**Kick-off: unloading cell for the deburring lines**

We install deburring lines in customers' works and maintain them under contract. At the end of each line two people still lift sheet-metal parts off by hand. We need an enclosed unloading cell that takes the parts from the machine and sets them down on a pallet. We will build 20 a year. Aim for a build cost of 60,000 euros each.

**Parts.** Flat steel blanks, 30 to 650 mm square, up to 30 mm thick and 7 kg. They arrive in any position and turned any way. The handling unit is to be rated for 8.4 kg at the face that carries the gripping tool. Parts up to 1 kg must be cleared at 20 a minute, continuously, over two shifts.

**Infeed.** The machine delivers 850 mm above the floor, across a width of 1,200 mm, at up to 8 m/min.

**Pallet.** Euro pallet, 1,200 x 800 x 144 mm. Larger parts are stacked on it up to 330 mm high; small ones go into four bins of 600 x 400 x 150 mm. A loaded pallet weighs up to 1,500 kg. Pallets come and go on the right, on the customer's roller conveyor, 600 mm high.

**Place.** At most 2.5 m wide, 4.0 m long and 3.0 m high with the doors shut, and 3,500 kg. We may not drill the customer's floor. We move the cell by fork-lift: forks 150 x 45 mm, 560 mm between centres. The air carries grinding dust.

**Supply.** 400 V three-phase, 16 A; compressed air at 5 bar, G1/2.

**Safety.** Nobody may reach moving machinery (distances to ISO 13857), and no door may open before everything stands still.

**Service.** Our technicians must be able to replace any worn drive part on site without scrapping the handling unit.

**Design reasoning**

Each part has to travel from a belt at 850 mm to a pallet deck at 744 mm, and it stays flat all the way. I therefore need two horizontal movements, a lift and a turn. Twenty parts a minute leaves 3 s for the round trip.

**What carries the parts**

A gantry would cover the full rectangle, but its long rails, belts and cable chains would hang open in the grinding dust. A six-axis arm has two axes that flat parts never use. I choose a SCARA arm, whose drives are enclosed. On a floor column it would not fit: between the pallet track and the belt's front guard less than 150 mm is free, and the arm's foot is 214 mm square. So it hangs from a portal. A complete bought arm would save design work, but it ties repairs to its maker. I make the links and buy reducers, motors and nuts.

The links are 600 and 400 mm. The shoulder stands 75 mm behind the pallet's rear edge, which leaves the front corners 55 and 67 mm beyond reach. An arm of 1,100 mm would reach them, but would raise the load's inertia by 21%. With the elbow at its 150 degree limit, a circle of 323 mm radius round the shoulder is also closed. The pallet needs a powered track anyway, so the track shifts it 560 mm toward the door and the arm fills the rest there. What remains is a sliver about 68 x 86 mm at the rear edge and the tip of the front right corner.

**Torque at the joints**

From a part right of the belt's middle to the front right bin the shoulder turns 147 degrees, or 2.56 rad. With a 1 kg part I estimate 15.5 kg m2 at the output; 4 of that is rotor, shaft and wave generator seen through 50 squared. At 176 N m the swing takes 2 x √(2.56 x 15.5 / 176) = 0.95 s. Over 3 s, two swings have an effective torque of 176 x √(1.9 / 3) = 140 N m. The motor gives 4.1 x 50 x 0.7 = 143 N m continuously, so continuous duty, not peak torque, sets this drive. The elbow is built the same way two sizes smaller: 1.5 x 50 x 0.7 = 52 N m.

Stretched out with the rated load, the arm tilts the shoulder's crossed-roller bearing with about 270 N m: (12.4 x 1.0 + 17 x 0.75 + 9 x 0.3) x 9.81, with estimated masses. The reducer's supplier must confirm that.

The lift is a hollow 25 mm quill with screw and spline nuts and a 400 mm stroke. It carries about 11 kg, or 108 N, and its servo gives 400 N. The roll servo drives the spline nut at 12.05 to 1 and gives 7 N m. A 7 kg blank of 650 mm has 7 x 0.65² / 6 = 0.49 kg m2, so the motor could make a quarter turn in 0.67 s; the cup's grip may ask for slower turns. Both servos have brakes, because a free spline nut would let the quill screw itself down through the braked screw nut.

**Links, covers and hoses**

Milled from solid, the inner link would start as a 49 kg block (778 x 216 x 108 mm). At 20 a year, sand-cast A356 wins: patterns are cheap, and hollow links with 6 mm walls come naturally. Static bending at the inner link's slimmest part gives about 130 N m / 28 cm3 = 5 MPa, so the walls follow casting and stiffness. The outer link's inner ribs are about 17 to 21 mm thick at the root on a 6 mm wall, so the heavy ones need their own risers. Hood and quill cap are printed in PA12, which avoids a mould.

An outside hose loop would catch on stacks and fence. Harness and air pass through both hollow reducers, inside acetal guide tubes that keep them off the fast shafts. At the quill, hose and tool lead hang as one coil of seven turns under the cap. The full roll winds on 1.1 more, and the cap has height for them.

**Gripping**

Vacuum needs only one face of a flat part. An 80 mm cup holds about 340 N against 69 N for the heaviest blank at rest. Cups of 26 and 15 mm take the small parts. In mid-swing a compact part pulls sideways with 5.4² x 0.78 = 23 N per kg, and at a friction of 0.5 the 26 mm cup's 33 N hold it only up to about 0.6 kg. Heavier ones get a 40 mm cup: it holds 33 x (40 / 26)² = 78 N, and 1 kg takes 23 / 0.5 + 10 = 56. A changer swaps the four tools at a rack on the portal. The 26 and 40 mm cups have 158 mm stems, so they reach a bin's floor. The other stems are short, because stacking needs the height: their cups rise to z 1,124, which is 380 mm above the pallet.

**Portal and base**

The portal is welded from sawn S235 tube: columns 120 x 120 x 8, beams 120 x 200 x 8. The swinging arm pulls sideways with about 500 N. Even if the four columns acted as plain cantilevers, the top would move 500 / 2,370 = 0.2 mm. In line with the right beam, the fourth column would stand in the belt conveyor, so the rear beam runs out past it to a column at x 890. The arm's seat is faced after welding, and two dowels locate the arm.

A 15 mm deck lies on a grid of 80 mm tube. It takes the threads for conveyor feet, fence and cabinet, so nothing is bolted to the floor. Six levelling feet are turned from above through plugged holes. Two through tubes take the forks.

**Finding the parts, moving the pallet**

Parts arrive at random, so a line camera and two lamps look down inside a closed tunnel. Its end bars stand 35 mm above the belt: just enough for a 30 mm part. The belt's encoder tells the arm where each part has gone. The 108 mm drum turns at 30 rpm, or 10.2 m/min.

At both its places the pallet rests on at least eleven rollers: 15,000 / 11 = 1,364 N, or 139 kg, on rollers rated for 250. Rollers for 160 would have only 15% in reserve, which a stack 1,200 / 6 x 0.15 = 30 mm off centre uses up; these have 80%, enough for 160 mm. Between its legs the galvanised side channel would see about 80 MPa if it carried its half alone, and an aluminium profile under it helps. The track motor's 40 N m gives 40 / 0.03 = 1,330 N of push; rolling takes perhaps 750 N. The guides leave a lane of 812 mm.

On the right a hinged door would swing into the customer's conveyor, so that door slides and clears 872 mm. A double door opens the front. Spring-driven guard locks hold all three leaves. A stop brakes the axes under power, then drops the contactors, and only then frees the locks.

Conveyors and tunnel are screwed from stock aluminium profile; fence and cabinet are sawn tube and laser-cut sheet. With the cast links and printed covers, these choices serve the cost aim.

**Assembly and service**

Base and portal are welded and painted first. Belt, tunnel and track follow as units. The arm is built on the bench and hung by four M12 screws; then come fence, cabinet and cables. Magnets and windings are bonded, so a joint motor is exchanged with its shaft and housing. The lift belt runs round the quill and the roll motor's shaft, so the nut plate and that motor must come out first.

**Check against the brief**

- Rating of 8.4 kg: drives met, as the lift needs 108 of its 400 N and the turning drives carry no weight, only swing more slowly; both joints' bearings to be confirmed.
- Part size and weight: met. The 40 mm cup takes the thick parts of 1 to 1.5 kg that are too small for the 80 mm cup, the heaviest in slightly slower swings. Above 340 / 56 = 6 kg the 80 mm cup needs slower swings too. Each tool has one cup, so it needs a closed patch of sheet.
- 20 parts a minute: to be tested. Two swings take 1.9 s, or about 2.1 s for parts at the belt's left edge, which leaves about 1 s for four strokes and the vacuum. A long run of parts from that edge would also ask 176 x √(2.1 / 3) = 147 N m of the shoulder, slightly more than its 143, so the controller runs those swings 3% slower. Even the usual 140 N m leave only 2% on an estimated inertia, so the motor's heating must be worked out from the arm's final masses. This is tight, and every change of pallet or tool stops the arm: can the deburring machine wait meanwhile? Compact parts above about 0.6 kg need the 40 mm cup to keep this pace. Missed for parts of 0.2 to 0.3 kg that only the 15 mm cup can grip: its 11 N hold 11 / 56 = 0.2 kg in full swings, so heavier ones must swing more slowly. Either a tool with two such cups has to be laid out, or the buyer must say whether these parts may come slower.
- Two shifts: not shown; the life of reducers, quill, belts and hose coil has to be worked out.
- Infeed: met, 10.2 m/min against 8, on a belt 1,200 mm wide at 850 mm.
- Stack of 330 mm: met with the short tools, 380 mm. The 26 and 40 mm cups reach only 244 mm, so their parts belong in bins. The 15 mm cup drops parts up to 107 mm near a bin's walls; to set them down, it needs the long stem.
- Pallet of 1,500 kg at 600 mm: height met; full load to be tested, above all over the gap at the door. Solid steel reaches that weight at about 200 mm, so weight often ends the stack.
- Size: met, 2,256 x 3,500 x 2,637 mm.
- Mass: met, 3,040 kg. The forks fit pockets of 190 x 50 mm inside; the truck must be checked for a load centre 1.1 m in.
- No drilling, supply: met; 6 kW of the 1.73 x 400 x 16 = 11 kW, and an air inlet G1/2 for 5 bar.
- Dust: open. Cabinet air is filtered and the arm's drives are covered, but the quill's ball grooves run bare below the arm. They need a bellows or wipers, which the model lacks; then to be tested.
- Doors locked until standstill: provided for; stopping times to be tested.
- Pallet change: missed. The track runs with the sliding door open, and the button that must be held for it is less than 0.4 m from the opening, within the free hand's reach. The button must move out of reach, and the opening needs a device that stops the track when anyone else reaches in.
- ISO 13857: missed. The mesh leaves 97 mm openings, which call for 850 mm of distance, and the left fence stands about 220 mm from the pallet. The tunnel's 35 mm slots call for 850 mm as well, and the arm could come nearer, so the controller's safe limits keep it and its load that far from the outer slot. The sliding door has closed sheet instead of mesh, because the shifted pallet stops about 70 mm from it. Between the shut door and the lock post a 15 mm slot remains, which calls for 120 mm, but the pallet's corner stops about 75 mm from it, so the post needs a strip that closes the slot. The other frames need square mesh of 30 mm or finer, which calls for 120 mm, because the elbow can swing to within 140 mm of the left fence. No hand fits through such mesh to the screws on the frames' inner side, so frames, lugs and screws have to be laid out anew. The 100 mm gap under frames and doors needs closing, round the posts' feet too, and above them fixed mesh must close the fence from 2,130 up to 2,400 mm, because the arm's cap passes close by at 1,877 mm.
- Hard stops at shoulder and elbow: missed. Only the controller's safe limits keep the arm off the fence and the quill off the belt. Both joints need buffered stops, whose places, angles and energy have to be worked out; these cannot guard every pose, so the fence must also be tested to withstand the stretched arm with its rated load, both joints at full speed.
- Service: met by layout; times to be tested.
- 60,000 euros: not costed; parts and hours have to be priced before release.

The model that follows does not yet have the finer and fully closed fence, the joint stops, the safeguards for the pallet change or the quill's bellows or wipers. All four must be put right before the cell is released.

design.py (build123d, millimetres) builds the pieces and their assembly, and ends with product, the parts list, where each made piece names the folder of its shop programs. Its other words: bodies: what moves as one, the first standing still; joins: how the copies of a body hold; joints: a tree, each at 0 in the pose drawn; stops: copies that meet at the end of a range; couples: gears, screws, belts and cables; cables: drawn only; order: each copy with the way it comes from, and how far; show: about six seconds of the product at work; carries: the load of its use; yearly: how many are made in a year; spec: the ratings, loads, sizes and flows of such a product; drives: what moves each axis; tools: tool points with their payload. Part 1 of 7:

FILE: design.py
"""Enclosed pallet unloading cell: a SCARA arm hangs from a portal and moves flat parts from a belt to a pallet."""

import math
from bisect import bisect
from collections import defaultdict, namedtuple
from contextlib import contextmanager
from functools import cache
from itertools import accumulate

from build123d import *


X, Y, Z = Vector(1, 0, 0), Vector(0, 1, 0), Vector(0, 0, 1)
SIDES = (-1, 1)
UP = (Align.CENTER, Align.CENTER, Align.MIN)

# Materials and finishes
S235, DC01, DX51, C45 = "mild steel S235", "steel DC01", "galvanised steel DX51D", "steel C45"
AL6061, AL6063, AL5052, A356 = "aluminium 6061-T6", "aluminium 6063-T6", "aluminium 5052-H32", "aluminium A356"
LIGHT, DARK, WHITE, YELLOW, GREY = "#d9d7d3 paint", "#33353a paint", "#f1f0ee paint", "#e2b616 paint", "#8b8b8d paint"
ALU, ZINC, STEEL, BLACK, RUBBER = "aluminium", "zinc steel", "steel", "#1d1d1f plastic", "black rubber"

# Metric screws: pitch, clearance hole, socket head (diameter, key), button head (diameter, height, key)
Thread = namedtuple("Thread", "pitch clear head key button button_high button_key")
METRIC = {3: Thread(0.5, 3.4, 5.5, 2.5, 5.7, 1.65, 2), 4: Thread(0.7, 4.5, 7, 3, 7.6, 2.2, 2.5), 5: Thread(0.8, 5.5, 8.5, 4, 9.5, 2.75, 3),
          6: Thread(1, 6.6, 10, 5, 10.5, 3.3, 4), 8: Thread(1.25, 9, 13, 6, 14, 4.4, 5), 10: Thread(1.5, 11, 16, 8, 17.5, 5.5, 6),
          12: Thread(1.75, 13.5, 18, 10, 0, 0, 0), 20: Thread(2.5, 22, 30, 17, 0, 0, 0)}
RIVET_NUTS = {4: (6, 10), 5: (7, 12), 6: (9, 14)}  # outside diameter and length
DRILL_POINT = 0.3  # height of a 118 degree point, in diameters
TIGHT, SLIP = 0.01, 0.02  # on the diameter: interference of an inner ring or a dowel, and play of a seat that slides
REAM_STOCK = 0.2  # what the drill leaves for the reamer

# A sawn piece lies along x from 0; its length is that of its centre line.
Cut = namedtuple("Cut", "section length start end", defaults=(0, 0))
CUT_LIST = {}


def tube(w, h, wall):
    return {"type": "box", "w": w, "h": h, "wall": wall, "r": 1.5 * wall}


def flat(w, h):
    return {"type": "rect", "w": w, "h": h}

# Base
WIDTH, DEPTH, DECK = 2200, 3200, 130
RIM_HIGH, RIM_THICK, DECK_THICK = 100, 5, 15
GRID, GRID_WALL = 80, 6  # the frame under the deck
GRID_TOP = DECK - DECK_THICK
INNER = WIDTH / 2 - RIM_THICK
CROSS_Y = (45, 315, 800, 1600, 2210, 2900, 3155)
FORK_WIDE, FORK_HIGH, FORK_PITCH = 200, 60, 560  # fork-lift pockets
COVER_LONG = 2 * FORK_PITCH + 40
LEVELLERS, PAD_LONG, PAD_THICK, KEY_HOLE = {315: 850, 1600: 850, 2900: 450}, 140, 20, 14  # y and x of each pair of feet, which a key turns through the deck
POWER_LANE, SIGNAL_LANE, LANE_HOLE, HANGER_X, HANGER_Y = 640, 740, 40, (-250, 50, 350), 680  # the cables' ways through the cross tubes

# Portal
COLUMN, BEAM_HIGH, PORTAL_WALL = 120, 200, 8
EAVES, ROOF = 2130, 2330
LEFT, RIGHT, OUTRIGGER, FRONT, REAR = -955, 455, 890, 315, 2210  # centre lines of columns and beams
KNEE, KNEE_LEG, STRUT_LEG, CAP_THICK = 100, 325, 605, 5
SHOULDER_X, SHOULDER_Y, SEAT = -200, 1385, 1568  # the arm's first axis, and the face that it hangs from
CARRIER_OFFSET, HEAD_PLATE, HEAD_THICK = 200, 540, 20
PEDESTAL, SEAT_PLATE, SEAT_THICK, SEAT_STOCK = 160, 220, 24, 1  # the seat is faced after welding
PEDESTAL_HIGH = EAVES - HEAD_THICK - SEAT - SEAT_THICK
GUSSET_FOOT, GUSSET_HEAD, GUSSET_THICK = 25, 170, 12
MESH_PITCH, WIRE, WIRE_LAP = 100, 3, 2.4
STRIP_X, STRIP_LONG = -945, 1400
CABLE_WAY, HAND_HOLE, HAND_COVER = 50, (160, 70), (210, 92, 3)  # holes for the cables inside the beams, and a hand hole at each of their bends
FRONT_SHEET, SHEET_INSET, SHEET_SCREWS = 2, 22, (25, 68)  # screws: below the roof

CUT_LIST.update({
    "Side tube": Cut(tube(GRID, GRID, GRID_WALL), (DEPTH - FORK_PITCH - FORK_WIDE) / 2 - RIM_THICK),
    "Middle tube": Cut(tube(GRID, GRID, GRID_WALL), FORK_PITCH - FORK_WIDE),
    "Cross tube": Cut(tube(GRID, GRID, GRID_WALL), 2 * (INNER - GRID)),
    "Fork tube": Cut(tube(FORK_WIDE, FORK_HIGH, 5), 2 * INNER),
    "Pocket lintel": Cut(flat(GRID, GRID - FORK_HIGH), FORK_WIDE),
    "Leveller pad": Cut(flat(60, PAD_THICK), PAD_LONG),
    "End rim": Cut(flat(RIM_THICK, RIM_HIGH), WIDTH),
    "Side rim": Cut(flat(RIM_THICK, RIM_HIGH), (DEPTH - COVER_LONG) / 2 - RIM_THICK),
    "Column": Cut(tube(COLUMN, COLUMN, PORTAL_WALL), EAVES - DECK),
    "Service column": Cut(tube(COLUMN, COLUMN, PORTAL_WALL), EAVES - DECK),
    "Front beam": Cut(tube(COLUMN, BEAM_HIGH, PORTAL_WALL), RIGHT - LEFT, 45, -45),
    "Left beam": Cut(tube(COLUMN, BEAM_HIGH, PORTAL_WALL), REAR - FRONT, 45, -45),
    "Right beam": Cut(tube(COLUMN, BEAM_HIGH, PORTAL_WALL), REAR - COLUMN / 2 - FRONT, 45, 0),
    "Rear beam": Cut(tube(COLUMN, BEAM_HIGH, PORTAL_WALL), OUTRIGGER + COLUMN / 2 - LEFT, 0, -45),
    "Carrier beam": Cut(tube(COLUMN, BEAM_HIGH, PORTAL_WALL), RIGHT - LEFT - COLUMN),
    "Knee brace": Cut(tube(KNEE, KNEE, 6), KNEE_LEG * math.sqrt(2), 45, -45),
    "Strut": Cut(tube(KNEE, KNEE, 6), STRUT_LEG * math.sqrt(2), 45, -45),
    "Pedestal tube": Cut(tube(PEDESTAL, PEDESTAL, PORTAL_WALL), PEDESTAL_HIGH)})

# Aluminium profile, 45 series: slots of 10, centre ports for M10
PROFILE, SLOT, SLOT_DEEP, PORT = 45, 10, 13, 8.5
HALF = PROFILE / 2
LEG_BOTTOM, ANCHOR = 215, 29


def slotted(cells):
    """A profile of one or two cells, one above the other."""
    slot = [(-SLOT / 2, 0), (-SLOT / 2, 4), (-10, 4), (-10, 8), (-SLOT / 2, SLOT_DEEP), (SLOT / 2, SLOT_DEEP), (10, 8), (10, 4), (SLOT / 2, 4), (SLOT / 2, 0)]
    high, ports, outline = cells * HALF, [(0, (k - (cells - 1) / 2) * PROFILE) for k in range(cells)], []
    for s in (1, -1):
        outline += [(s * (2 - HALF), -s * high), *((s * u, s * (v - high)) for u, v in slot), (s * (HALF - 2), -s * high), (s * HALF, s * (2 - high))]
        outline += [(s * (HALF - v), s * (u + z)) for _, z in ports for u, v in slot] + [(s * HALF, s * (high - 2))]
    return {"type": "polygon", "outline": outline, "ports": ports}


SINGLE, DOUBLE = slotted(1), slotted(2)

# Pallet track
TRACK_START, TRACK_LONG, TRACK_FRONT, TRACK_REAR = -830, 1780, 440, 1382  # front and rear: centre lines of the legs
TRACK_LEG_X, TRACK_CROSS_X, TRACK_LOW_Z, SHELF_BAR_Y = (-800, 460, 825), (-770, 420, 880), 262, (760, 1200)
CHANNEL_HIGH, CHANNEL_WIDE, CHANNEL_WALL, CHANNEL_Z = 100, 35, 4, 503
ROLLERS, ROLLER_X, ROLLER_PITCH, ROLLER_D, ROLLER_TOP = 17, -725, 101.6, 60, 600
ROLLER_Z, AXLE_D, AXLE_LONG = ROLLER_TOP - ROLLER_D / 2, 14, TRACK_REAR - TRACK_FRONT - CHANNEL_WIDE
SPROCKET_ROOT, CHAIN_THICK, CHAIN_WIDE, CHAIN_ROWS = 40.6, 10, 17, (13, 34)  # chain 08B-1 (ISO 606) over its pins, on 12 teeth, drawn as a band on the root circle
SPROCKET_HEAD = 47  # from the channel's web to the roller's tube: both chains and their connecting links
TRACK_MOTOR_X, TRACK_MOTOR_Y, DRIVE_CENTRES = -686, 505, 12 * 12.7
MOUNT_X, MOUNT_LONG, MOUNT_HIGH, MOUNT_THICK, MOUNT_SCREWS = -745, 190, 138, 8, (15, 65, 115, 165)  # the motor's plate on the front bearer
MOTOR_SCREWS, CHAIN_TAKE_UP = [(45 * side, rise) for rise in (12, -40) for side in SIDES], 5
TRACK_MOTOR_Z = ROLLER_Z - math.sqrt(DRIVE_CENTRES ** 2 - (ROLLER_X - TRACK_MOTOR_X) ** 2)
PALLET_X, PALLET_Y, PALLET_LONG, PALLET_WIDE, PALLET_HIGH = -810, 510, 1200, 800, 144
PALLET_PLAY, BIN_HIGH = 6, 150  # a lane of 812 for a Euro pallet of 800 to 803, EN 13698-1
SHIFT_CELL = Vector(ROLLER_X + 4.5 * ROLLER_PITCH, PALLET_Y + PALLET_WIDE + 28)
LEAD_IN, FRONT_GUIDE_X, FRONT_GUIDE_THICK, REAR_RAMP_X, REAR_GUIDE_THICK = 10, -745, 6, 350, 10  # both guides open at this angle toward the door
FRONT_MOUTH = 12  # the front guide opens only so far, which keeps the pallet off the last chain
STOP_CELL_Y, TAB_Y = TRACK_FRONT + 31, TRACK_FRONT + 52
TRACK_END, COVER_Y, COVER_WIDE, ANGLE_Y, ANGLE_WIDE = TRACK_START + TRACK_LONG, TRACK_FRONT - HALF - 3, 65, TRACK_REAR - HALF, 40

# Belt conveyor and camera tunnel
BELT_X, BELT_WIDE, BELT_THICK, BELT_TOP = -175, 1200, 3, 850
DRUM_D, DRUM_WALL, DRUM_LONG, HEAD_Y, TAIL_Y = 108, 4, 1224, 1620, 3432
DRUM_TUBE, CROWN, EDGE_STRIP = 101.6, 0.6, 40  # the lagging falls by the crown over each outer third, which keeps the belt in the middle
DRUM_Z, RAIL_TOP = BELT_TOP - BELT_THICK - DRUM_D / 2, BELT_TOP - BELT_THICK - 3
RAIL_ROWS, PLATE_LONG, PLATE_SCREWS = (RAIL_TOP - HALF, RAIL_TOP - 3 * HALF), {"head drum": 200, "tail drum": 160}, (25, 65)  # screws: from a plate's inner end
RAIL_OUT = 655  # from the belt's middle to a side rail's outer face
RAIL_START, RAIL_LONG, BED_CROSS_Y = HEAD_Y + 75, TAIL_Y - HEAD_Y - 150, (1900, 2440, 3060)
BELT_LEG_Y, BELT_LEG_TOP, BEARER_Z, BELT_LOW_Z = (1995, 3060), 800, 670, 400
JOURNAL, JOURNAL_ROOT, DISC_THICK, KEY_WIDE, KEY_LONG, KEY_DEEP = 25, 30, 15, 8, 50, 4
JOURNAL_INSIDE, DISC_INSETS, DISC_R, DISC_BORE = 195, (4, 170), DRUM_TUBE / 2 - DRUM_WALL - 0.1, JOURNAL_ROOT / 2 + 0.025  # each journal stands in two turned discs
DRUM_DISC = [(DISC_BORE, 0), (DISC_R - 1, 0), (DISC_R, 1), (DISC_R, DISC_THICK - 1), (DISC_R - 1, DISC_THICK), (DISC_BORE + 0.5, DISC_THICK), (DISC_BORE, DISC_THICK - 0.5)]
TORQUE_PIN, BUSH_D, SLEEVE_D, MOTOR_GAP = (35, -56), 24, 16, 2  # the gearmotor rides on its journal, and one rubber bush takes its torque
FLANGE_BOLTS, FLANGE_DEEP, DRUM_PLATE_THICK, DRUM_PLATE_NOSE, DRUM_PLATE_HIGH = 99, 36, 12, 68, 156  # bearing unit FYTB 25
JOURNAL_SEAT = RAIL_OUT - FLANGE_DEEP - DRUM_LONG / 2  # from the drum's end to the bearing
KEY_AT = JOURNAL_SEAT + FLANGE_DEEP + DRUM_PLATE_THICK + 45
TUNNEL_Y, TUNNEL_BOTTOM, TUNNEL_TOP, BAR_DROP = (2562.5, 3170.5), 885, 2615, 15
TUNNEL_WIDE, TUNNEL_DEEP, TUNNEL_HIGH = 2 * RAIL_OUT, TUNNEL_Y[1] - TUNNEL_Y[0] - PROFILE, TUNNEL_TOP - TUNNEL_BOTTOM - 2 * PROFILE
SCREEN_THICK, SEAL_WIDE, SEAL_IN_SLOT = 3, 24, SLOT_DEEP
SOCKET_PLATE_X, SOCKET_X, SOCKET_Z, SOCKET_SCREWS = 93, 248, (2420, 2505), 38
WORKPIECE_AT = (30, 2180)
NIP_BAR_BACK, NIP_BAR_DROP, GUARD_BOTTOM, GUARD_THICK, SIDE_GUARD_Y = 61, 45, 230, 3, 2480  # guards outside the fence
INFEED_STOP_Z = 1100  # emergency stop over the middle of the infeed
CAMERA_Y, LAMP_OFFSET, FAN_X, FAN_Y = 2866, 170, -45, 3080  # camera and lamps
LAMP_SCREWS, LAMP_SLOT = (-540, -250, 250, 540), 9  # slots under the screws' heads take up the scatter of the lamps' threads

CUT_LIST.update({
    "Track bearer": Cut(SINGLE, TRACK_LONG),
    "Track leg": Cut(SINGLE, CHANNEL_Z - PROFILE - LEG_BOTTOM),
    **{name: Cut(SINGLE, TRACK_REAR - TRACK_FRONT - PROFILE) for name in ("Track cross bar", "Shelf cross bar")},
    "Shelf bar": Cut(SINGLE, TRACK_LEG_X[2] - TRACK_LEG_X[1] - PROFILE),
    **{name: Cut({"type": "channel", "w": CHANNEL_HIGH, "h": CHANNEL_WIDE, "wall": CHANNEL_WALL}, TRACK_LONG) for name in ("Front channel", "Rear channel")},
    "Chain cover": Cut({"type": "angle", "w": 100, "h": COVER_WIDE, "wall": 3}, TRACK_LONG - 5),
    "Guide angle": Cut({"type": "angle", "w": ANGLE_WIDE, "h": 100, "wall": 4}, TRACK_LONG),
    "Pallet guide": Cut({"type": "angle", "w": 60, "h": 30, "wall": 4}, 140),
    "Motor spacer": Cut({"type": "tube", "d": 16, "wall": 3.5}, TRACK_MOTOR_Y - TRACK_FRONT - HALF - MOUNT_THICK),
    "Belt rail": Cut(DOUBLE, RAIL_LONG),
    "Bed cross bar": Cut(SINGLE, 2 * (RAIL_OUT - PROFILE)),
    "Front belt leg": Cut(SINGLE, BELT_LEG_TOP - LEG_BOTTOM),
    "Rear belt leg": Cut(SINGLE, BEARER_Z - PROFILE - LEG_BOTTOM),
    "Belt bearer": Cut(DOUBLE, TUNNEL_Y[1] - BELT_LEG_Y[0]),
    "Wide bar": Cut(SINGLE, TUNNEL_WIDE),
    "Deep bar": Cut(SINGLE, TUNNEL_DEEP),
    "Tunnel post": Cut(SINGLE, TUNNEL_TOP - BEARER_Z - PROFILE),
    "Belt edge strip": Cut(flat(EDGE_STRIP, 4), RAIL_LONG),
    "Nip bar": Cut(flat(40, 10), 2 * RAIL_OUT),
    "Tension block": Cut(flat(30, 20), 70),
    "Drum tube": Cut({"type": "tube", "d": DRUM_TUBE, "wall": DRUM_WALL}, DRUM_LONG)})
JOURNAL_PROFILE = {name: [(0, -JOURNAL_INSIDE), (JOURNAL_ROOT / 2 - 1, -JOURNAL_INSIDE), (JOURNAL_ROOT / 2, 1 - JOURNAL_INSIDE), (JOURNAL_ROOT / 2, JOURNAL_SEAT), ((JOURNAL - SLIP) / 2, JOURNAL_SEAT),
                          ((JOURNAL - SLIP) / 2, end - 1), (JOURNAL / 2 - 1, end), (0, end)]
                   for name, end in (("Drum journal", JOURNAL_SEAT + FLANGE_DEEP - 1), ("Drive journal", KEY_AT + 40))}

INNER_LINK, OUTER_LINK, SHOULDER_ANGLE, ELBOW_ANGLE = 600, 400, 59, 40
SHOULDER_RANGE, ELBOW_RANGE, ROLL_RANGE, LIFT_UP, STROKE = 180, 150, 400, 80, 400
SHOULDER_Z, ELBOW_Z, INNER_Z, OUTER_Z = 1280, 1275, 1232, 1372  # the reducers' output faces, and the links' parting planes

# Joint drives: hollow strain-wave reducers of sizes 40 and 25 under frameless motors
Kit = namedtuple("Kit", "name size output output_circle output_screw flange flange_top flange_circle flange_screw case high motor motor_pilot stator motor_circle watts torque grams")
SHOULDER = Kit("Shoulder", 40, 120, 98, "Screw M8x35", 180, 25, 162, "Screw M6x25", 140, 62, 126, 104, 100, 113, 1400, 4.1, 6400)
ELBOW = Kit("Elbow", 25, 80, 62, "Screw M5x25", 118, 19, 106, "Screw M5x20", 94, 46, 92, 64, 69, 81, 800, 1.5, 1900)
RATIO, PILOT, MOTOR_HIGH, CAP_HIGH = 50, 3, 52, 8
GENERATOR_Z, SPACER_BORE, SPACER_D = (-20, -4), 35.1, 39  # the wave generator is pressed on against a spacer, which holds the lower inner ring to its shoulder
SHAFT_D, SHAFT_BORE, ROTOR_BORE, BEARING_D, BEARING_WIDE, BEARING_Z = 35, 27, 42, 47, 7, (5, 48)  # bearings 6807
STATOR_Z, STATOR_HIGH, ENCODER_Z, WAVE_HIGH = 17, 30, 62, 1.5  # the upper bearing floats under a wave spring
SHAFT_END, SHAFT_FLAT, SHAFT_FLAT_LONG = -21, 16, 17.5  # the flat drives the wave generator
GUIDE_D, GUIDE_BORE, GUIDE_LONG, GUIDE_FLANGE = 25, 21, 138, 33
SHAFT_R, BEARING_SEAT, GUIDE_R = (SHAFT_D + TIGHT) / 2, (BEARING_D + SLIP) / 2, GUIDE_D / 2 + 0.03
ROTOR_SHAFT = [(SHAFT_BORE / 2, SHAFT_END + 0.5), (SHAFT_BORE / 2 + 0.5, SHAFT_END), (SHAFT_R - 0.5, SHAFT_END), (SHAFT_R, SHAFT_END + 0.5),
               (SHAFT_R, 12), (19.5, 12), (19.5, 14), (23, 14), (23, 18), (ROTOR_BORE / 2, 18),
               (ROTOR_BORE / 2, 45.5), (ROTOR_BORE / 2 - 0.5, 46), (19.5, 46), (19.5, 48), (SHAFT_R, 48), (SHAFT_R, 68.5), (SHAFT_R - 0.5, 69), (SHAFT_BORE / 2 + 0.5, 69), (SHAFT_BORE / 2, 68.5)]
ROTOR_SPACER = [(SPACER_BORE / 2, GENERATOR_Z[1] + 0.3), (SPACER_BORE / 2 + 0.3, GENERATOR_Z[1]), (SPACER_D / 2, GENERATOR_Z[1]), (SPACER_D / 2, BEARING_Z[0]),
                (SPACER_BORE / 2 + 0.3, BEARING_Z[0]), (SPACER_BORE / 2, BEARING_Z[0] - 0.3)]
GUIDE_TUBE = [(GUIDE_BORE / 2, 1), (GUIDE_BORE / 2 + 1, 0), (GUIDE_FLANGE / 2, 0), (GUIDE_FLANGE / 2, 3), (GUIDE_R, 3), (GUIDE_R, GUIDE_LONG - 0.5), (GUIDE_R - 0.5, GUIDE_LONG),
              (GUIDE_BORE / 2 + 0.7, GUIDE_LONG), (GUIDE_BORE / 2, GUIDE_LONG - 0.7)]


def motor_housing_profile(kit):
    r, seat = kit.stator / 2 + 0.03, BEARING_SEAT
    return [(seat - 2, -PILOT), (kit.motor_pilot / 2 - 0.52, -PILOT), (kit.motor_pilot / 2 - 0.02, 0.5 - PILOT), (kit.motor_pilot / 2 - 0.02, 0), (kit.motor / 2, 0), (kit.motor / 2, MOTOR_HIGH), (r + 0.5, MOTOR_HIGH), (r, MOTOR_HIGH - 0.5),
            (r, STATOR_Z), (r - 2, STATOR_Z), (r - 2, 12), (seat + 0.5, 12), (seat, 11.5), (seat, BEARING_Z[0]), (seat - 2, BEARING_Z[0])]


def lead_x(kit):
    """Where the motor's leads pass its cap."""
    return -0.44 * kit.stator


def motor_cap_profile(kit):
    r, seat, low, floor = kit.stator / 2, BEARING_SEAT, BEARING_Z[1], BEARING_Z[1] + BEARING_WIDE + WAVE_HIGH
    return [(seat, low + 0.5), (seat + 0.5, low), (r - 0.5, low), (r, low + 0.5), (r, MOTOR_HIGH), (kit.motor / 2, MOTOR_HIGH), (kit.motor / 2, MOTOR_HIGH + CAP_HIGH - 0.5), (kit.motor / 2 - 0.5, MOTOR_HIGH + CAP_HIGH),
            (seat - 2, MOTOR_HIGH + CAP_HIGH), (seat - 2, floor), (seat, floor)]


# Arm base; z from the shoulder's output face
STOCK, DRAFT = 3, 2  # machining allowance and draft of the castings
BASE_TOP, BASE_BOTTOM, BASE_FLANGE, BASE_FLANGE_THICK, BASE_SCREWS = SEAT - SHOULDER_Z, 7, 214, 24, 184
BASE_DOWELS = [(50, 94 * side) for side in SIDES]  # the arm fits its seat one way only
BELL, NECK, NECK_Z, BASE_WALL, BASE_MOUTH = 105, 76, 128, 7, 55
PORT_WIDE, PORT_Z, PORT_HIGH, WINDOW_WIDE, WINDOW_HIGH, CONNECTOR_DEEP = 108, 218, 118, 68, 70, 58

# Inner link; rows are x, y0, y1, z0, z1, fullness and parting
LINK_WALL = 6
INNER_ROWS = [(-108, -108, 108, -52, 44, 5, 0), (10, -107, 107, -52, 44, 5, 0), (130, -88, 88, -46, 40, 4.5, 0), (270, -68, 68, -36, 34, 4, 0), (400, -60, 60, -26, 27, 3.5, 0),
              (510, -64, 64, -24, 24, 3.5, 0), (590, -70, 70, -26, 26, 4, 0), (670, -70, 70, -26, 26, 4, 0)]
INNER_BARRELS = (108, 70)
Hub = namedtuple("Hub", "x kit face crown lid under opening")  # crown and lid: radii of the bosses above and below
HUBS = (Hub(0, SHOULDER, SHOULDER_Z - INNER_Z, 100, 72, -57, 118), Hub(INNER_LINK, ELBOW, ELBOW_Z - INNER_Z, 65, 51, -32, 76))
SCREW_FACE, CABLE_HOLE, LID_THICK = 30, 30, 4

# Outer link, hood and quill cap; z from the link's top face
OUTER_ROWS = [(-92, -92, 92, -66, 20, 4, STOCK), (10, -92, 92, -66, 20, 4, STOCK), (120, -89, 89, -68, 20, 4, STOCK), (230, -82, 82, -74, 20, 4, STOCK),
              (320, -74, 74, -88, 20, 4.5, STOCK), (392, -68, 68, -95, 20, 5, STOCK), (468, -68, 68, -95, 20, 5, STOCK)]
HOOD_TOPS = (148, 148, 146, 100, 84, 74, 74)
HOOD_ROWS = [(*row[:3], -20, top, 6, 0) for row, top in zip(OUTER_ROWS, HOOD_TOPS)]
OUTER_BARRELS = (92, 68)
HOOD_WALL, TURRET, TURRET_TOP, TURRET_HOLE, CAP_SCREWS = 3, 46, 120, 60, 72
SKIRT, SKIRT_BOTTOM, ELBOW_FLOOR, NOSE, NOSE_BOTTOM, NOSE_FLOOR = 65, -91, -56, 60, -112, -82
HOOD_SCREWS, HOOD_SCREW_Z = [(x, side * y) for x, y in ((20, 76), (245, 64)) for side in SIDES], -40
LIFT_MOTOR_X, ROLL_MOTOR_X, IDLER_X, MOTOR_PLATE_Y, MOTOR_PLATE_THICK = 85, 165.8, 274.5, 62, 8  # the centres suit stock belts of 790, 385 and 435
ROLLER_AT, TENSION_D, TENSION_SEAT, TENSION_TOP, ECCENTRIC = (334, 34.3), 30, -66, -35, 4  # the roller that tensions the second roll belt
TENSION_SCREW = (ROLLER_AT[0] + ECCENTRIC, ROLLER_AT[1])
NUT_PLATE_SCREWS, NUT_PLATE_DOWELS, NUT_PLATE_THICK = [(300, -57), (300, 57), (OUTER_LINK + 55, 0)], [(368, 54 * side) for side in SIDES], 10
QUILL_D, QUILL_BORE, LEAD, QUILL_END = 25, 14, 25, -232
NUT_D, NUT_BODY, NUT_FLANGE, NUT_CIRCLE, PULLEY_CIRCLE, SPLINE_SEAT, SPLINE_NUT_Z, SCREW_NUT_Z = 46, 60, 78, 69, 36, -99, (-110, -59), (-4, 48)
COLLAR_HIGH = 12
QUILL_TOP = SCREW_NUT_Z[1] + STROKE - LIFT_UP + COLLAR_HIGH + 2
BRAKE_BUTTON = (-90.5, 0, -42)
HOSE_D, COIL_TURNS, COIL_RADII, COIL_ANGLE, PLUG_HIGH = 4, 7, (19, 15), 128, 6  # hose and lead, bonded side by side, hang as one coil between the cap's top and the quill's
FEED_X, FEED_Y, CLIP_X, CLIP_Z = -27.6, (2.5, -2.5), -24, (4, 95, 185, 270, 345)  # they rise to it in clips on the cap's wall, clear of the collar
COIL_TOP = QUILL_TOP + LIFT_UP + PLUG_HIGH + math.ceil((COIL_TURNS + ROLL_RANGE / 360) * HOSE_D) - HOSE_D / 2  # with room for the turns that the roll winds on
CAP_TOP = COIL_TOP + 6
TOOTH_PITCH, GROOVE_WIDE, GROOVE_DEEP, BELT_BACK = 5, 3, 2.1, 1.7  # 5M profile; the belts' own teeth are left off
TEETH = {"Lift motor pulley": 24, "Lift pulley": 40, "Roll motor pulley": 14, "Idler wheel": 50, "Idler pinion": 16, "Roll pulley": 54}
PULLEY_WIDE, PULLEY_PILOT = {"Lift pulley": 17, "Roll pulley": 22}, 2  # a recess centres each on its nut
LIFT_BELT_Z, FIRST_BELT_Z, ROLL_BELT_Z = SCREW_NUT_Z[0] + PULLEY_PILOT - PULLEY_WIDE["Lift pulley"] / 2, -26, SPLINE_NUT_Z[1] - PULLEY_PILOT + PULLEY_WIDE["Roll pulley"] / 2
IDLER_SEAT, IDLER_D, IDLER_BEARING = -70, 12, (10, 26, 8)  # bearings 6000
IDLER_PIN, IDLER_BORE = (IDLER_BEARING[0] + TIGHT) / 2, IDLER_BEARING[1] + SLIP
IDLER_SHAFT = [(0, IDLER_SEAT), (IDLER_PIN - 0.5, IDLER_SEAT), (IDLER_PIN, IDLER_SEAT + 0.5), (IDLER_PIN, IDLER_SEAT + 8), (IDLER_D / 2, IDLER_SEAT + 8), (IDLER_D / 2, 0),
               (IDLER_PIN, 0), (IDLER_PIN, 7.5), (IDLER_PIN - 0.5, 8), (0, 8)]
IDLER_KEY, IDLER_KEY_LONG, IDLER_KEY_DEEP, IDLER_KEY_Z = 4, 50, 2.5, -33  # one key to DIN 6885 drives both pulleys
IDLER_KEY_TOP = IDLER_D / 2 - IDLER_KEY_DEEP + IDLER_KEY
STOCK_PULLEYS = {"Lift motor pulley": (14, 17, 24, 9), "Roll motor pulley": (11, 12, 20, 14), "Idler wheel": (12, 12, 26, 10), "Idler pinion": (12, 22, 24, 6.5)}  # bore, width, hub and its length
BOARD_X, BOARD_LONG, BOARD_WIDE, BOARD_HOLES, BOARD_LIFT = 294, 70, 72, (60, 62), 10
BOARD_PLUGS = {"supply": (0, -29), "lamp": (-28, -16), "button": (-28, 0), "brake": (-28, 16), "roll brake": (0, 29), "tool": (28, 0)}


def tip_radius(pulley):
    return round(TEETH[pulley] * TOOTH_PITCH / (2 * math.pi) - 0.57, 1)


def pulley_profile(pulley):
    r, hole, seat, wide = tip_radius(pulley), QUILL_D / 2 + 1, (NUT_D + SLIP) / 2, PULLEY_WIDE[pulley]
    return [(hole, 0), (r - 0.3, 0), (r, 0.3), (r, wide - 0.3), (r - 0.3, wide), (seat + 0.3, wide), (seat, wide - 0.3), (seat, wide - PULLEY_PILOT), (hole, wide - PULLEY_PILOT)]


# Tool; z from the quill's end. The flange's face is ISO 9409-1-50-4-M6
FLANGE_D, FLANGE_PILOT, FLANGE_Z, FLANGE_RECESS = 63, 31.5, (-5, 4), -2
TOOL_FLANGE = [(QUILL_BORE / 2, FLANGE_RECESS), ((FLANGE_PILOT + SLIP) / 2, FLANGE_RECESS), ((FLANGE_PILOT + SLIP) / 2, FLANGE_Z[0] + 0.5), ((FLANGE_PILOT + SLIP) / 2 + 0.5, FLANGE_Z[0]),
               (FLANGE_D / 2 - 0.5, FLANGE_Z[0]), (FLANGE_D / 2, FLANGE_Z[0] + 0.5), (FLANGE_D / 2, FLANGE_Z[1]), (21, FLANGE_Z[1]), (21, 26.5), (20.5, 27),
               (QUILL_D / 2 + 0.52, 27), (QUILL_D / 2 + 0.02, 26.5), (QUILL_D / 2 + 0.02, 0), (QUILL_BORE / 2, 0)]
CHANGER_Z, CHANGER_CIRCLE, STEM_CIRCLE, QUILL_FLAT, STEM_LONG, CUP_HIGH = (FLANGE_Z[0], -27, -57), 50, 38, 11.5, {"Long stem": 158, "Short stem": 22}, 17
CHANGER_SEAT, CHANGER_PIN, CHANGER_SPIGOT, CHANGER_BALL, BALL_Z, STEM_FLANGE = -13, 22, 24, 4, CHANGER_Z[1] - 8, 46
EJECTOR_ANGLE, EJECTOR_FACE, SUPPLY_Z, SUCTION_Z, STEM_SEAL = -60, 37, -10, -22, (13, 1.5)  # the stem's O-ring lies in a recess of that diameter and depth
RACK_Z, RACK_REACH, RACK_THICK, RACK_RADIUS, RACK_LEG = 1083, 200, 4, 5, 80
RACK_Y, RACK_TOOL, RACK_PLACES, RACK_POCKET, RACK_SLOT = (-365, 48), 155, (-95, -170, -245, -320), STEM_FLANGE + 1, 24
RACK_PIN, RACK_PIN_Y, RACK_PIN_HIGH = 4, 27.5, 6  # two pins at each place centre and clock the tool


def stem_profile(stem):
    return [(0, -STEM_LONG[stem]), (9.5, -STEM_LONG[stem]), (10, 0.5 - STEM_LONG[stem]), (10, -10), (STEM_FLANGE / 2, -10), (STEM_FLANGE / 2, 0), (0, 0)]


# Fence
POST, POST_WALL, POST_TOP, HEADER_TOP = 50, 3, 2150, 2285
FOOT_LONG, FOOT_WIDE, FOOT_HIGH, FOOT_LEDGE, FOOT_SCREWS = 176, 60, 45, 20, 134
FENCE_FRONT, FENCE_LEFT, FENCE_RIGHT, GATE_POST_X = 110, -1045, 985, 495
LOCK_POST_Y, MIDDLE_POST_Y, END_POST_Y = 460, 1560, 2470
PANEL_BOTTOM, PANEL_HIGH, PANEL_GAP, PANEL_THICK, STILE, LUG_OFFSET, LUG_HIGH, LUG_THICK = 230, 1900, 10, 20, 30, 600, 90, 6
PANEL_WIDE = {"Side": LOCK_POST_Y - FENCE_FRONT - POST - 2 * PANEL_GAP, "Front": FENCE_RIGHT - GATE_POST_X - POST - 2 * PANEL_GAP,
              "Rear": END_POST_Y - MIDDLE_POST_Y - POST - 2 * PANEL_GAP, "Left": 1320, "Leaf": 700, "Slider": 1050}
LEFT_GAP = MIDDLE_POST_Y - FENCE_FRONT - POST - PANEL_GAP - PANEL_WIDE["Left"]
LEAF_OPEN, LEAF_MOST, LOCK_STILE, HINGE_Z = 25, 120, 50, (580, 1780)
STOP_DEEP, STOP_HIGH, SWITCH_X, SLIDER_SWITCH_Y, SLIDER_SWITCH_Z = 40, 45, 21, LOCK_POST_Y - 7, 1082
LOCK_WIDE, LOCK_DEEP, LOCK_HIGH, LOCK_SCREWS, BOLT_D, BOLT_THROW = 36, 30, 90, (-7, 7), 10, 12  # guard locks
LOCK_SCREW_Z, TONGUE_GAP, TONGUE_THICK, TONGUE_SCREWS = 41, 3, 6, (-16, -31)
FORK_Y, FORK_FLARE = (-22, 55), 8  # the fork that takes the shut sliding door's lower corner
CORNER_GUARD_X, RETURN_WIDE, RETURN_Z = (FENCE_LEFT - 15, BELT_X - RAIL_OUT - PROFILE - 5), 50, BEARER_Z + PROFILE + 5  # closes the fence to the tunnel
HINGE_LONG, HINGE_LEAF, HINGE_BACK, HINGE_SCREW = 80, 27, 7, 17
TOP_BAR, HOLDER_FLOOR, HOLDER_HIGH, HOLDER_LONG, HOLDER_WIDE = 40, 10, 62, 64, 58
HEADER_Y, HEADER_LONG, HEADER_HIGH, FASCIA_HIGH, TRACK_HIGH, TRACK_WIDE = 402, 2184, 100, 145, 35, 40
SLIDER_X, SLIDER_Y, SLIDER_TRAVEL, TROLLEY_INSET, TROLLEY_LONG, TROLLEY_SCREWS = FENCE_RIGHT + POST, 1390, 915, 110, 80, 54
DOOR_SHEET, SHEET_LAP = 1.5, 8  # the sliding door's closed sheet, and how far it lies on its frame
BOX_Z, BOX_HIGH, BOX_WIDE, BOX_DEEP, BUTTON_Z = 1556, 166, 72, 38, (106, 72, 41)
PENDANT_X, PENDANT_Z, PENDANT_WIDE, PENDANT_HIGH, PENDANT_LIP, PENDANT_CORNER, PENDANT_THICK, PENDANT_RADIUS = 807, 1250, 185, 220, 40, 45, 2, 2.5
PENDANT_FLAT = PENDANT_THICK + PENDANT_RADIUS + 6  # where the rounded corner begins, clear of the bend

CUT_LIST.update({
    **{name: Cut(tube(POST, POST, POST_WALL), POST_TOP - DECK - FOOT_HIGH) for name in ("Left gate post", "Right gate post", "Corner post", "Fence post")},
    **{name: Cut(tube(POST, POST, POST_WALL), HEADER_TOP - DECK - FOOT_HIGH) for name in ("Lock post", "Guide post", "End post")},
    **{name: Cut(tube(STILE, PANEL_THICK, 2), PANEL_HIGH) for name in ("Panel stile", "Hinge stile", "Door stile", "Closing stile", "Handle stile")},
    **{f"{name} rail": Cut(tube(PANEL_THICK, PANEL_THICK, 2), wide - 2 * STILE) for name, wide in PANEL_WIDE.items()},
    "Hanger rail": Cut(tube(PANEL_THICK, PANEL_THICK, 2), PANEL_WIDE["Slider"] - 2 * STILE),
    "Lock stile": Cut(tube(LOCK_STILE, PANEL_THICK, 2), PANEL_HIGH),
    "Guard return": Cut(flat(GUARD_THICK, RETURN_WIDE), POST_TOP - RETURN_Z),
    "Stile spacer": Cut(flat(PANEL_GAP, 12), 60),
    "Top bar": Cut(tube(TOP_BAR, TOP_BAR, 2), GATE_POST_X - FENCE_LEFT + HOLDER_LONG),
    "Door stop": Cut(flat(STOP_DEEP, STOP_HIGH), 90),
    "Header": Cut(tube(POST, HEADER_HIGH, 3), HEADER_LONG)})

# Control cabinet; its door looks toward +x
CAB_BACK, CAB_FACE, CAB_Y, CAB_WIDE, CAB_HIGH = 605, 1076, 2600, 600, 2000
PLINTH_HIGH, PLINTH_FLANGE, PLINTH_INSET = 200, 50, 8
CAB_Z, SKIN, CAB_TUBE, DOOR_GAP = DECK + PLINTH_HIGH, 2, 25, 2
CAB_DEEP, CAB_MIDDLE = CAB_FACE - CAB_BACK, CAB_Y + CAB_WIDE / 2
DOOR_FACE = CAB_FACE + DOOR_GAP + CAB_TUBE + SKIN
VENT, VENT_CUT, VENT_Z, LOUVRES = 260, 223, (567, 2015), 16
FLAP_WIDE, FLAP_HIGH, FLAP_Z, ISOLATOR_Y, ISOLATOR_Z = 285, 200, 1685, 2925, 1378
LATCH_Y, LATCH_Z, CAB_HINGE_Z, CAB_DOOR_MOST = 2646, 1390, (600, 1330, 2060), 183
PLATE_FACE, DIN_Z, DIN_LONG = CAB_BACK + SKIN + CAB_TUBE + 3, (1450, 1750, 2050), 500
GLAND_X, GLAND_Z, INLET_X, INLET_Z = range(655, 816, 40), 2230, 900, 2100
FLOOR_GLAND_X, FLOOR_GLAND_Y, GLAND_PLATE, PLATE_LAP = range(690, 931, 40), 2715, (320, 110), 20  # one gland for each cable, in a plate that lifts out
FLOOR_OPENING_X = (FLOOR_GLAND_X[0] + FLOOR_GLAND_X[-1]) / 2
CLAMP_X, CLAMP_Y, CLAMP_Z, CLAMP_OUT, CLAMP_WAYS = 975, 3100, 1250, 14, {-30: 10, -14: 10, 2: 5, 16: 4, 30: 4}  # place and size of each lead to the door
Module = namedtuple("Module", "wide high deep poles")
MODULES = {"Power supply": Module(65, 124, 127, 4), "Safety controller": Module(45, 100, 115, 4), "PLC": Module(130, 100, 80, 10), "Network switch": Module(32, 100, 85, 2),
           "Encoder splitter": Module(45, 100, 85, 3),
           "Breaker": Module(54, 88, 75, 3), "Contactor": Module(45, 78, 95, 4), "Terminal strip": Module(240, 60, 48, 20)}
CASES = {"Arm controller": (445, 270, 365), "Vision computer": (220, 250, 95), "Inverter": (72, 185, 150)}

CUT_LIST.update({
    **{name: Cut({"type": "channel", "w": PLINTH_HIGH, "h": PLINTH_FLANGE, "wall": 3}, CAB_WIDE - 2 * PLINTH_INSET) for name in ("Plinth back", "Plinth front")},
    "Plinth side": Cut({"type": "channel", "w": PLINTH_HIGH, "h": PLINTH_FLANGE, "wall": 3}, CAB_DEEP - 2 * PLINTH_FLANGE),
    **{name: Cut(tube(CAB_TUBE, CAB_TUBE, 2), CAB_HIGH - 2 * SKIN) for name in ("Back upright", "Latch upright", "Hinge upright")},
    "Depth rail": Cut(tube(CAB_TUBE, CAB_TUBE, 2), CAB_DEEP - SKIN - 2 * CAB_TUBE),
    "Width rail": Cut(tube(CAB_TUBE, CAB_TUBE, 2), CAB_WIDE - 2 * SKIN - 2 * CAB_TUBE),
    **{name: Cut(tube(CAB_TUBE, CAB_TUBE, 2), CAB_HIGH) for name in ("Cabinet door stile", "Cabinet hinge stile")},
    "Cabinet guard": Cut({"type": "angle", "w": 30, "h": 100, "wall": 3}, PANEL_HIGH),
    "Cabinet door rail": Cut(tube(CAB_TUBE, CAB_TUBE, 2), CAB_WIDE - 2 * CAB_TUBE)})


# ---------------------------------------------------------------- parts list, holes and places

Bore = namedtuple("Bore", "at way d depth tapped blind")  # in the piece's coordinates; way points into the metal
PIECES, PLACES, BORES, BODIES = {}, defaultdict(list), defaultdict(list), defaultdict(list, frame=[])
JOINS, STEPS, STEP_OF, NOW = [], [[]], {}, [("frame", Location())]


def made(name, material, finish, **more):
    def listed(make):
        PIECES[name] = {"folder": name.lower().replace(" ", "_"), "material": material, "finish": finish, **more}
        return make
    return listed


def bought(name, sold_as, finish=None, **more):
    def listed(make):
        PIECES[name] = {"bought": sold_as, **({"finish": finish} if finish else {}), **more}
        return make
    return listed


def at(origin, x=None, z=Z):
    """A place: where a piece's origin lies, and where its x and z point."""
    return Plane(Vector(origin), x_dir=x, z_dir=z).location if x is not None or z != Z else Location(Vector(origin))


def turned(place, way):
    return (Location((0, 0, 0), place.orientation) * Pos(way)).position


def numbers(v):
    return [round(c, 4) + 0.0 for c in v]


def around(count, circle, z=0, first=0):
    """Points on a bolt circle."""
    return [Vector(circle / 2, 0, z).rotate(Axis.Z, first + 360 * k / count) for k in range(count)]


@contextmanager
def on(body=None, place=Location()):
    """What follows belongs to that body, and is given in those coordinates."""
    NOW.append((body or NOW[-1][0], NOW[-1][1] * place))
    yield
    NOW.pop()


def here(point):
    return numbers((NOW[-1][1] * Pos(point)).position)


def step(names, way=Z, travel=300, after=None, **how):
    """A step of assembly: the next one, or the one right after that of the copy named in after."""
    steps, earlier = STEP_OF[after] if after else (STEPS[-1], None)
    if "path" in how:
        how["path"] = [numbers(turned(NOW[-1][1], move)) for move in how["path"]]
    elif "in_place" not in how and steps:
        how.update({"from": numbers(turned(NOW[-1][1], way)), "travel": travel})
    new = {"put": list(names), **how}
    steps.insert(steps.index(earlier) + 1 if after else len(steps), new)
    STEP_OF.update({name: (steps, new) for name in names})


@contextmanager
def aside(name, way=Z, travel=3000, **how):
    """What follows is built on the bench and then fitted as one."""
    STEPS.append([])
    yield
    steps = STEPS.pop()
    STEPS[-1].append({"group": name, "steps": steps})
    step(["@" + name], way, travel, **how)


def copy(piece, place, body=None):
    PLACES[piece].append(NOW[-1][1] * place)
    BODIES[body or NOW[-1][0]].append(f"{piece}-{len(PLACES[piece])}")
    return f"{piece}-{len(PLACES[piece])}"


def put(piece, place, way=Z, travel=300, body=None, **how):
    """Places a copy and gives it its step of assembly; weld=, glue=, press= and the like name what it is joined to."""
    name = copy(piece, place, body)
    for kind in ("weld", "glue", "press", "crimp", "clamp", "rests", "snap"):
        others = how.pop(kind, [])
        JOINS.extend([name, other, kind] for other in ([others] if isinstance(others, str) else others))
    step([name], way, travel, **how)
    return name


def unit(parts, place, way=Z, travel=300):
    """Places the parts of one bought unit, each on its body, in one step."""
    names = [copy(piece, place, body) for piece, body in parts]
    step(names, way, travel)
    return names


def piece_of(name):
    return name.rpartition("-")[0]


def seen_from(name):
    """What takes the present coordinates into those of a copy's piece."""
    return PLACES[piece_of(name)][int(name.rpartition("-")[2]) - 1].inverse() * NOW[-1][1]


def bore(name, point, way, d, depth, tapped=False, blind=False):
    """Notes a hole in a copy's piece."""
    piece, into = piece_of(name), seen_from(name)
    hole = Bore(tuple(round(c, 2) + 0.0 for c in (into * Pos(point)).position), tuple(numbers(turned(into, way))), d, depth, tapped, blind)
    from_behind = hole._replace(at=tuple(round(c + depth * w, 2) + 0.0 for c, w in zip(hole.at, hole.way)), way=tuple(0.0 - w for w in hole.way))
    same = [other for other in BORES[piece] if other[:3] == hole[:3] or other == from_behind]
    if all(other.depth < depth for other in same):
        BORES[piece] = [other for other in BORES[piece] if other not in same] + [hole]


def screw_size(screw):
    return [int(size) for size in screw.split(" M")[-1].split("x")]


def screws(screw, points, out, through, into, wall=None, travel=None, **how):
    """Screws whose heads bear at the points and face out. through: (copy, thickness) from the head on, None for air or a hole that is drawn.
    They end in a thread of into: through a wall of that thickness, or else blind; with None, in a nut or insert.
    A wall under one diameter in steel, or one and a half in aluminium, gets rivet nuts."""
    d, length = screw_size(screw)
    sold_as = {"Screw": {"bought": f"ISO4762 M{d}x{length}"}, "Button": {"bought": f"ISO7380 M{d}x{length}"},
               "Flange": {"bought": f"flanged button head screw M{d} x {length}", "threads": thread(True, d, METRIC[d].pitch, 0, -length)}}
    PIECES.setdefault(screw, {**sold_as[screw.split()[0]], "finish": ZINC})
    thin = wall and wall < d * (1.5 if "aluminium" in PIECES[piece_of(into)].get("material", "") else 1)
    for point in map(Vector, points):
        grip = 0
        for name, thickness in through:
            if name:
                bore(name, point - out * grip, -out, METRIC[d].clear, thickness)
            grip += thickness
        if thin:
            rivet_nut(d, into, point - out * grip, out, wall)
        elif into:
            bore(into, point - out * grip, -out, d, wall or math.ceil(2 * (length - grip) + 3 * METRIC[d].pitch) / 2, True, not wall)
    step([copy(screw, at(point, z=out)) for point in points], out, travel or length + 2, **how)


def rivet_nut(d, host, point, out, wall):
    piece, (outside, length) = f"Rivet nut M{d}", RIVET_NUTS[d]
    PIECES.setdefault(piece, {"bought": f"blind rivet nut M{d}, knurled, flush head", "finish": ZINC, "material": S235, "threads": thread(False, d, METRIC[d].pitch, 0, -length)})
    bore(host, point, -out, outside, wall)
    put(piece, at(point, z=out), out, length + 2, crimp=host, after=host)


def grommet(d, hosts, point, way):
    """A lined hole for cables; hosts are (copy, thickness) along the way."""
    wall = 0
    for host, thickness in hosts:
        bore(host, Vector(point) + way * wall, way, d, thickness)
        wall += thickness
    PIECES.setdefault(f"Grommet {d}x{wall}", {"bought": f"cable grommet for hole {d} in wall {wall}", "finish": RUBBER, "material": "rubber EPDM"})
    put(f"Grommet {d}x{wall}", at(point, z=way), in_place="opened")


def dowel(d, length, point, out, host, deep, mate, mate_deep, blind=False):
    """A pin that is pressed into its host at point, half its length deep, and that the mate slides over."""
    piece = f"Dowel {d}x{length}"
    PIECES.setdefault(piece, {"bought": f"ISO2338 {d}x{length}"})
    bore(host, point, -out, d - TIGHT, deep, blind=blind)
    bore(mate, point, out, d + TIGHT, mate_deep)
    put(piece, at(Vector(point) - out * length / 2, z=out), out, length, press=host, after=host)


def inserts(d, host, points, out):
    """Heat-set inserts in a printed piece."""
    for point in points:
        bore(host, point, -out, d + 1, 2 * d + 2, blind=True)
        put(f"Insert M{d}", at(point, z=out), out, 2 * d + 2, press=host)

def threads(piece):
    return [{"male": False, "d": b.d, "pitch": METRIC[b.d].pitch, "from": list(b.at), "to": numbers(Vector(b.at) + Vector(b.way) * b.depth)} for b in BORES[piece] if b.tapped]


def thread(male, d, pitch, z0, z1):
    return [{"male": male, "d": d, "pitch": pitch, "from": [0, 0, z0], "to": [0, 0, z1]}]


# ---------------------------------------------------------------- features that many pieces have


def drill(piece):
    """The piece's pattern of holes. A blind thread in a made piece is drilled three pitches deeper than it is tapped."""
    alike = defaultdict(list)
    for hole in BORES[piece]:
        alike[hole[2:]].append(at(hole.at, z=Vector(hole.way)))
    for (d, depth, tapped, blind), places in alike.items():
        outline = [(0, 0), (d / 2, 0), (d / 2, depth), (0, depth)]
        if blind and tapped and "folder" in PIECES[piece]:
            core, floor = tap_drill(d), depth + 3 * METRIC[d].pitch
            outline[3:] = [(core / 2, depth), (core / 2, floor), (0, floor + DRILL_POINT * core)]
        elif blind and reamed(d):
            core = pilot_drill(d)
            outline[3:] = [(core / 2, depth), (core / 2, depth + 1), (0, depth + 1 + DRILL_POINT * core)]
        elif blind and piece in CUT_LIST:
            outline[3] = (0, depth + DRILL_POINT * d)
        with Locations(*places):
            add(Solid.revolve(section_face(outline), 360, Axis.Z), mode=Mode.SUBTRACT)


def tap_drill(d):
    return {8: 6.8, 12: 10.2}.get(d, round(d - METRIC[d].pitch, 1))


def reamed(d):
    """A hole that is a hundredth off a drill's size is a fit."""
    return round(100 * d) % 5 != 0


def pilot_drill(d):
    return round(d - REAM_STOCK, 1)


def section_face(points):
    return Face(Wire.make_polygon([(r, 0, z) for r, z in points]))


def spin(points, mode=Mode.ADD):
    """Revolves a half section, given as (radius, z), about z."""
    revolve(section_face(points), Axis.Z, mode=mode)


def ring(inside, outside, z0, z1):
    return [(inside / 2, z0), (outside / 2, z0), (outside / 2, z1), (inside / 2, z1)]


def block(x0, x1, y0, y1, z0, z1, radius=0, mode=Mode.ADD):
    """A block between limits, with its upright edges rounded."""
    with BuildSketch(Plane.XY.offset(z0), mode=Mode.PRIVATE) as plan:
        with Locations(((x0 + x1) / 2, (y0 + y1) / 2)):
            RectangleRounded(x1 - x0, y1 - y0, radius) if radius else Rectangle(x1 - x0, y1 - y0)
    extrude(plan.sketch, z1 - z0, mode=mode)


def rod(start, way, d, length, mode=Mode.ADD):
    with Locations(at(start, z=way)):
        Cylinder(d / 2, length, align=UP, mode=mode)


def lock_nut(d, across, high):
    with BuildPart() as nut:
        with BuildSketch():
            RegularPolygon(across / 2, 6, major_radius=False)
            Circle(d / 2, mode=Mode.SUBTRACT)
        extrude(amount=high)
    return nut.part


def stock_section(kind):
    """The cross-section of a bar, tube or profile, in the plane x = 0."""
    with BuildSketch(Plane.YZ, mode=Mode.PRIVATE) as section:
        w, h, wall = kind.get("w"), kind.get("h"), kind.get("wall")
        if kind["type"] == "box":
            RectangleRounded(w, h, kind["r"])
            RectangleRounded(w - 2 * wall, h - 2 * wall, kind["r"] - wall, mode=Mode.SUBTRACT)
        elif kind["type"] == "rect":
            Rectangle(w, h)
        elif kind["type"] == "tube":
            Circle(kind["d"] / 2)
            Circle(kind["d"] / 2 - wall, mode=Mode.SUBTRACT)
        elif kind["type"] == "angle":
            Polygon((0, 0), (w, 0), (w, wall), (wall, wall), (wall, h), (0, h), align=None)
        elif kind["type"] == "channel":
            Polygon((-w / 2, 0), (w / 2, 0), (w / 2, h), (w / 2 - wall, h), (w / 2 - wall, wall), (wall - w / 2, wall), (wall - w / 2, h), (-w / 2, h), align=None)
        else:
            Polygon(*kind["outline"], align=None)
            with Locations(*kind["ports"]):
                Circle(PORT / 2, mode=Mode.SUBTRACT)
    return section.sketch


def sawn(piece):
    """A length of stock from the cut list, mitred and drilled."""
    section, length, start, end = CUT_LIST[piece]
    spare = 200 * bool(start or end)
    with BuildPart() as bar:
        extrude(Pos(-spare, 0, 0) * stock_section(section), length + 2 * spare, dir=X)
        if spare:
            split(bisect_by=Plane((0, 0, 0), z_dir=X.rotate(Axis.Z, -start)), keep=Keep.TOP)
            split(bisect_by=Plane((length, 0, 0), z_dir=X.rotate(Axis.Z, -end)), keep=Keep.BOTTOM)
        drill(piece)
    return bar.part


def plate(piece, width, height, thickness, corner=0):
    """A rectangular plate with one corner at the origin, and its holes."""
    with BuildPart() as sheet:
        block(0, width, 0, height, 0, thickness, corner)
        drill(piece)
    return sheet.part


def wire_mesh(width, height):
    """Welded mesh in the plane z = 0: the wires along y lie on that plane, those along x lie on them."""
    along, across = (math.ceil(size / MESH_PITCH - 1.3) for size in (width, height))
    with BuildPart() as mesh:
        with Locations(*[at((width / 2 + (k - (along - 1) / 2) * MESH_PITCH, 0, WIRE / 2), z=Y) for k in range(along)]):
            Cylinder(WIRE / 2, height, align=UP)
        with Locations(*[at((0, height / 2 + (k - (across - 1) / 2) * MESH_PITCH, WIRE / 2 + WIRE_LAP), z=X) for k in range(across)]):
            Cylinder(WIRE / 2, width, align=UP)
    return mesh.part


@cache
def make_screw(d, length):
    """ISO 4762 socket cap screw."""
    size, lead = METRIC[d], min(0.12 * d, 0.6)
    with BuildPart() as screw:
        spin([(0, -length), (d / 2 - lead, -length), (d / 2, lead - length), (d / 2, 0), (size.head / 2, 0), (size.head / 2, 0.9 * d), (size.head / 2 - 0.09 * d, d), (0, d)])
        with BuildSketch(Plane.XY.offset(d)):
            RegularPolygon(size.key / 2, 6, major_radius=False)
        extrude(amount=-0.55 * d, mode=Mode.SUBTRACT)
    return screw.part


@cache
def make_button_screw(d, length):
    """ISO 7380 button head screw."""
    size, lead = METRIC[d], min(0.12 * d, 0.6)
    r, high = size.button / 2, size.button_high
    with BuildPart() as screw:
        with BuildSketch(Plane.XZ):
            with BuildLine():
                Polyline((0.42 * r, high), (0, high), (0, -length), (d / 2 - lead, -length), (d / 2, lead - length), (d / 2, 0), (r, 0), (r, 0.15 * high))
                ThreePointArc((r, 0.15 * high), (0.75 * r, 0.68 * high), (0.42 * r, high))
            make_face()
        revolve(axis=Axis.Z)
        with BuildSketch(Plane.XY.offset(high)):
            RegularPolygon(size.button_key / 2, 6, major_radius=False)
        extrude(amount=-0.6 * high, mode=Mode.SUBTRACT)
    return screw.part


def make_flange_screw(d, length):
    """ISO 7380-2 button head screw with a flange."""
    with BuildPart() as screw:
        add(make_button_screw(d, length))
        Cylinder(1.1 * d, 0.2 * d, align=UP)
    return screw.part


def make_dowel(d, length):
    """ISO 2338 dowel pin."""
    with BuildPart() as pin:
        Cylinder(d / 2, length, align=UP)
        chamfer(pin.edges().filter_by(GeomType.CIRCLE), 0.1 * d)
    return pin.part


def make_rivet_nut(d):
    # The bulge that setting raises behind the wall is left off
    outside, length = RIVET_NUTS[d]
    with BuildPart() as nut:
        spin(ring(d, outside, -length, 0))
    return nut.part


def make_grommet(hole, wall):
    r, lip = hole / 2, 2.5
    with BuildPart() as liner:
        spin([(r - lip, -lip), (r + lip, -lip), (r + lip, 0), (r, 0), (r, wall), (r + lip, wall), (r + lip, wall + lip), (r - lip, wall + lip)])
    return liner.part


def outline_at(x, y0, y1, z0, z1, n, mid, slope, side):
    """The outline across x: y0 to y1 wide at height mid, z0 to z1 high, the fuller the higher n. Both halves lean in from mid by slope, the draft."""
    y, half, edges = (y0 + y1) / 2, (y1 - y0) / 2, []
    for high in (z1 - mid, z0 - mid):
        lean = min(slope * abs(high), 0.6 * half)
        turns = [k * math.pi / 400 for k in range(401)]
        rise = [abs(math.sin(t)) ** (2 / n) if 0 < k < 400 else 0 for k, t in enumerate(turns)]
        fine = [Vector(x, y + (half - lean * r) * math.copysign(abs(math.cos(t)) ** (2 / n), math.cos(t)), mid + high * r) for t, r in zip(turns, rise)]
        run = [0, *accumulate((b - a).length for a, b in zip(fine, fine[1:]))]
        spots = [(bisect(run, s := run[-1] * k / 12) - 1, s) for k in range(1, 12)]
        points = [fine[0], *(fine[i] + (fine[i + 1] - fine[i]) * ((s - run[i]) / (run[i + 1] - run[i])) for i, s in spots), fine[-1]]
        ways = [Vector(0, -lean, way * high).normalized() * (run[-1] / 12) for way in (1, -1)]
        edges.append(Edge.make_spline(points, ways, parameters=list(range(13)), scale=False))
    return Wire([edges[side < 0], Edge.make_line((x, y0, mid), (x, y1, mid))] if side else edges)


def barrel(row, depth):
    """Rows that close an end as a barrel about z."""
    x, y0, y1, z0, z1, n, mid = row
    return [(x + depth * (1 - math.sqrt(1 - f * f)), y0 * f, y1 * f, *(mid + (z - mid) * (1 - (1 - f) ** 4 * 1.3) for z in (z0, z1)), n, mid)
            for f in (0.12, 0.2, 0.3, 0.4, 0.5, 0.6, 0.7, 0.8, 0.87, 0.93, 0.97, 0.99, 1)]


def evenly(rows):
    """Rows at even steps, on curves that pass through the given ones and never overshoot them."""
    gaps = [math.hypot(b[0] - a[0], max(abs(v - u) for u, v in zip(a[1:5], b[1:5]))) for a, b in zip(rows, rows[1:])]
    rates = [[(v - u) / h for u, v in zip(a, b)] for a, b, h in zip(rows, rows[1:], gaps)]
    slopes = [rates[0], *([2 * p * q / (p + q) if p * q > 0 else 0 for p, q in zip(a, b)] for a, b in zip(rates, rates[1:])), rates[-1]]
    out, count = [], min(max(round(sum(gaps) / 15), 20), 40)
    for i in range(count):
        s, k = i * sum(gaps) / (count - 1), 0
        while k < len(gaps) - 1 and s > gaps[k]:
            s, k = s - gaps[k], k + 1
        t, h = s / gaps[k], gaps[k]
        out.append([(1 + 2 * t) * (1 - t) ** 2 * a + t * (1 - t) ** 2 * h * p + t * t * (3 - 2 * t) * b + t * t * (t - 1) * h * q for a, b, p, q in zip(rows[k], rows[k + 1], slopes[k], slopes[k + 1])])
    return out
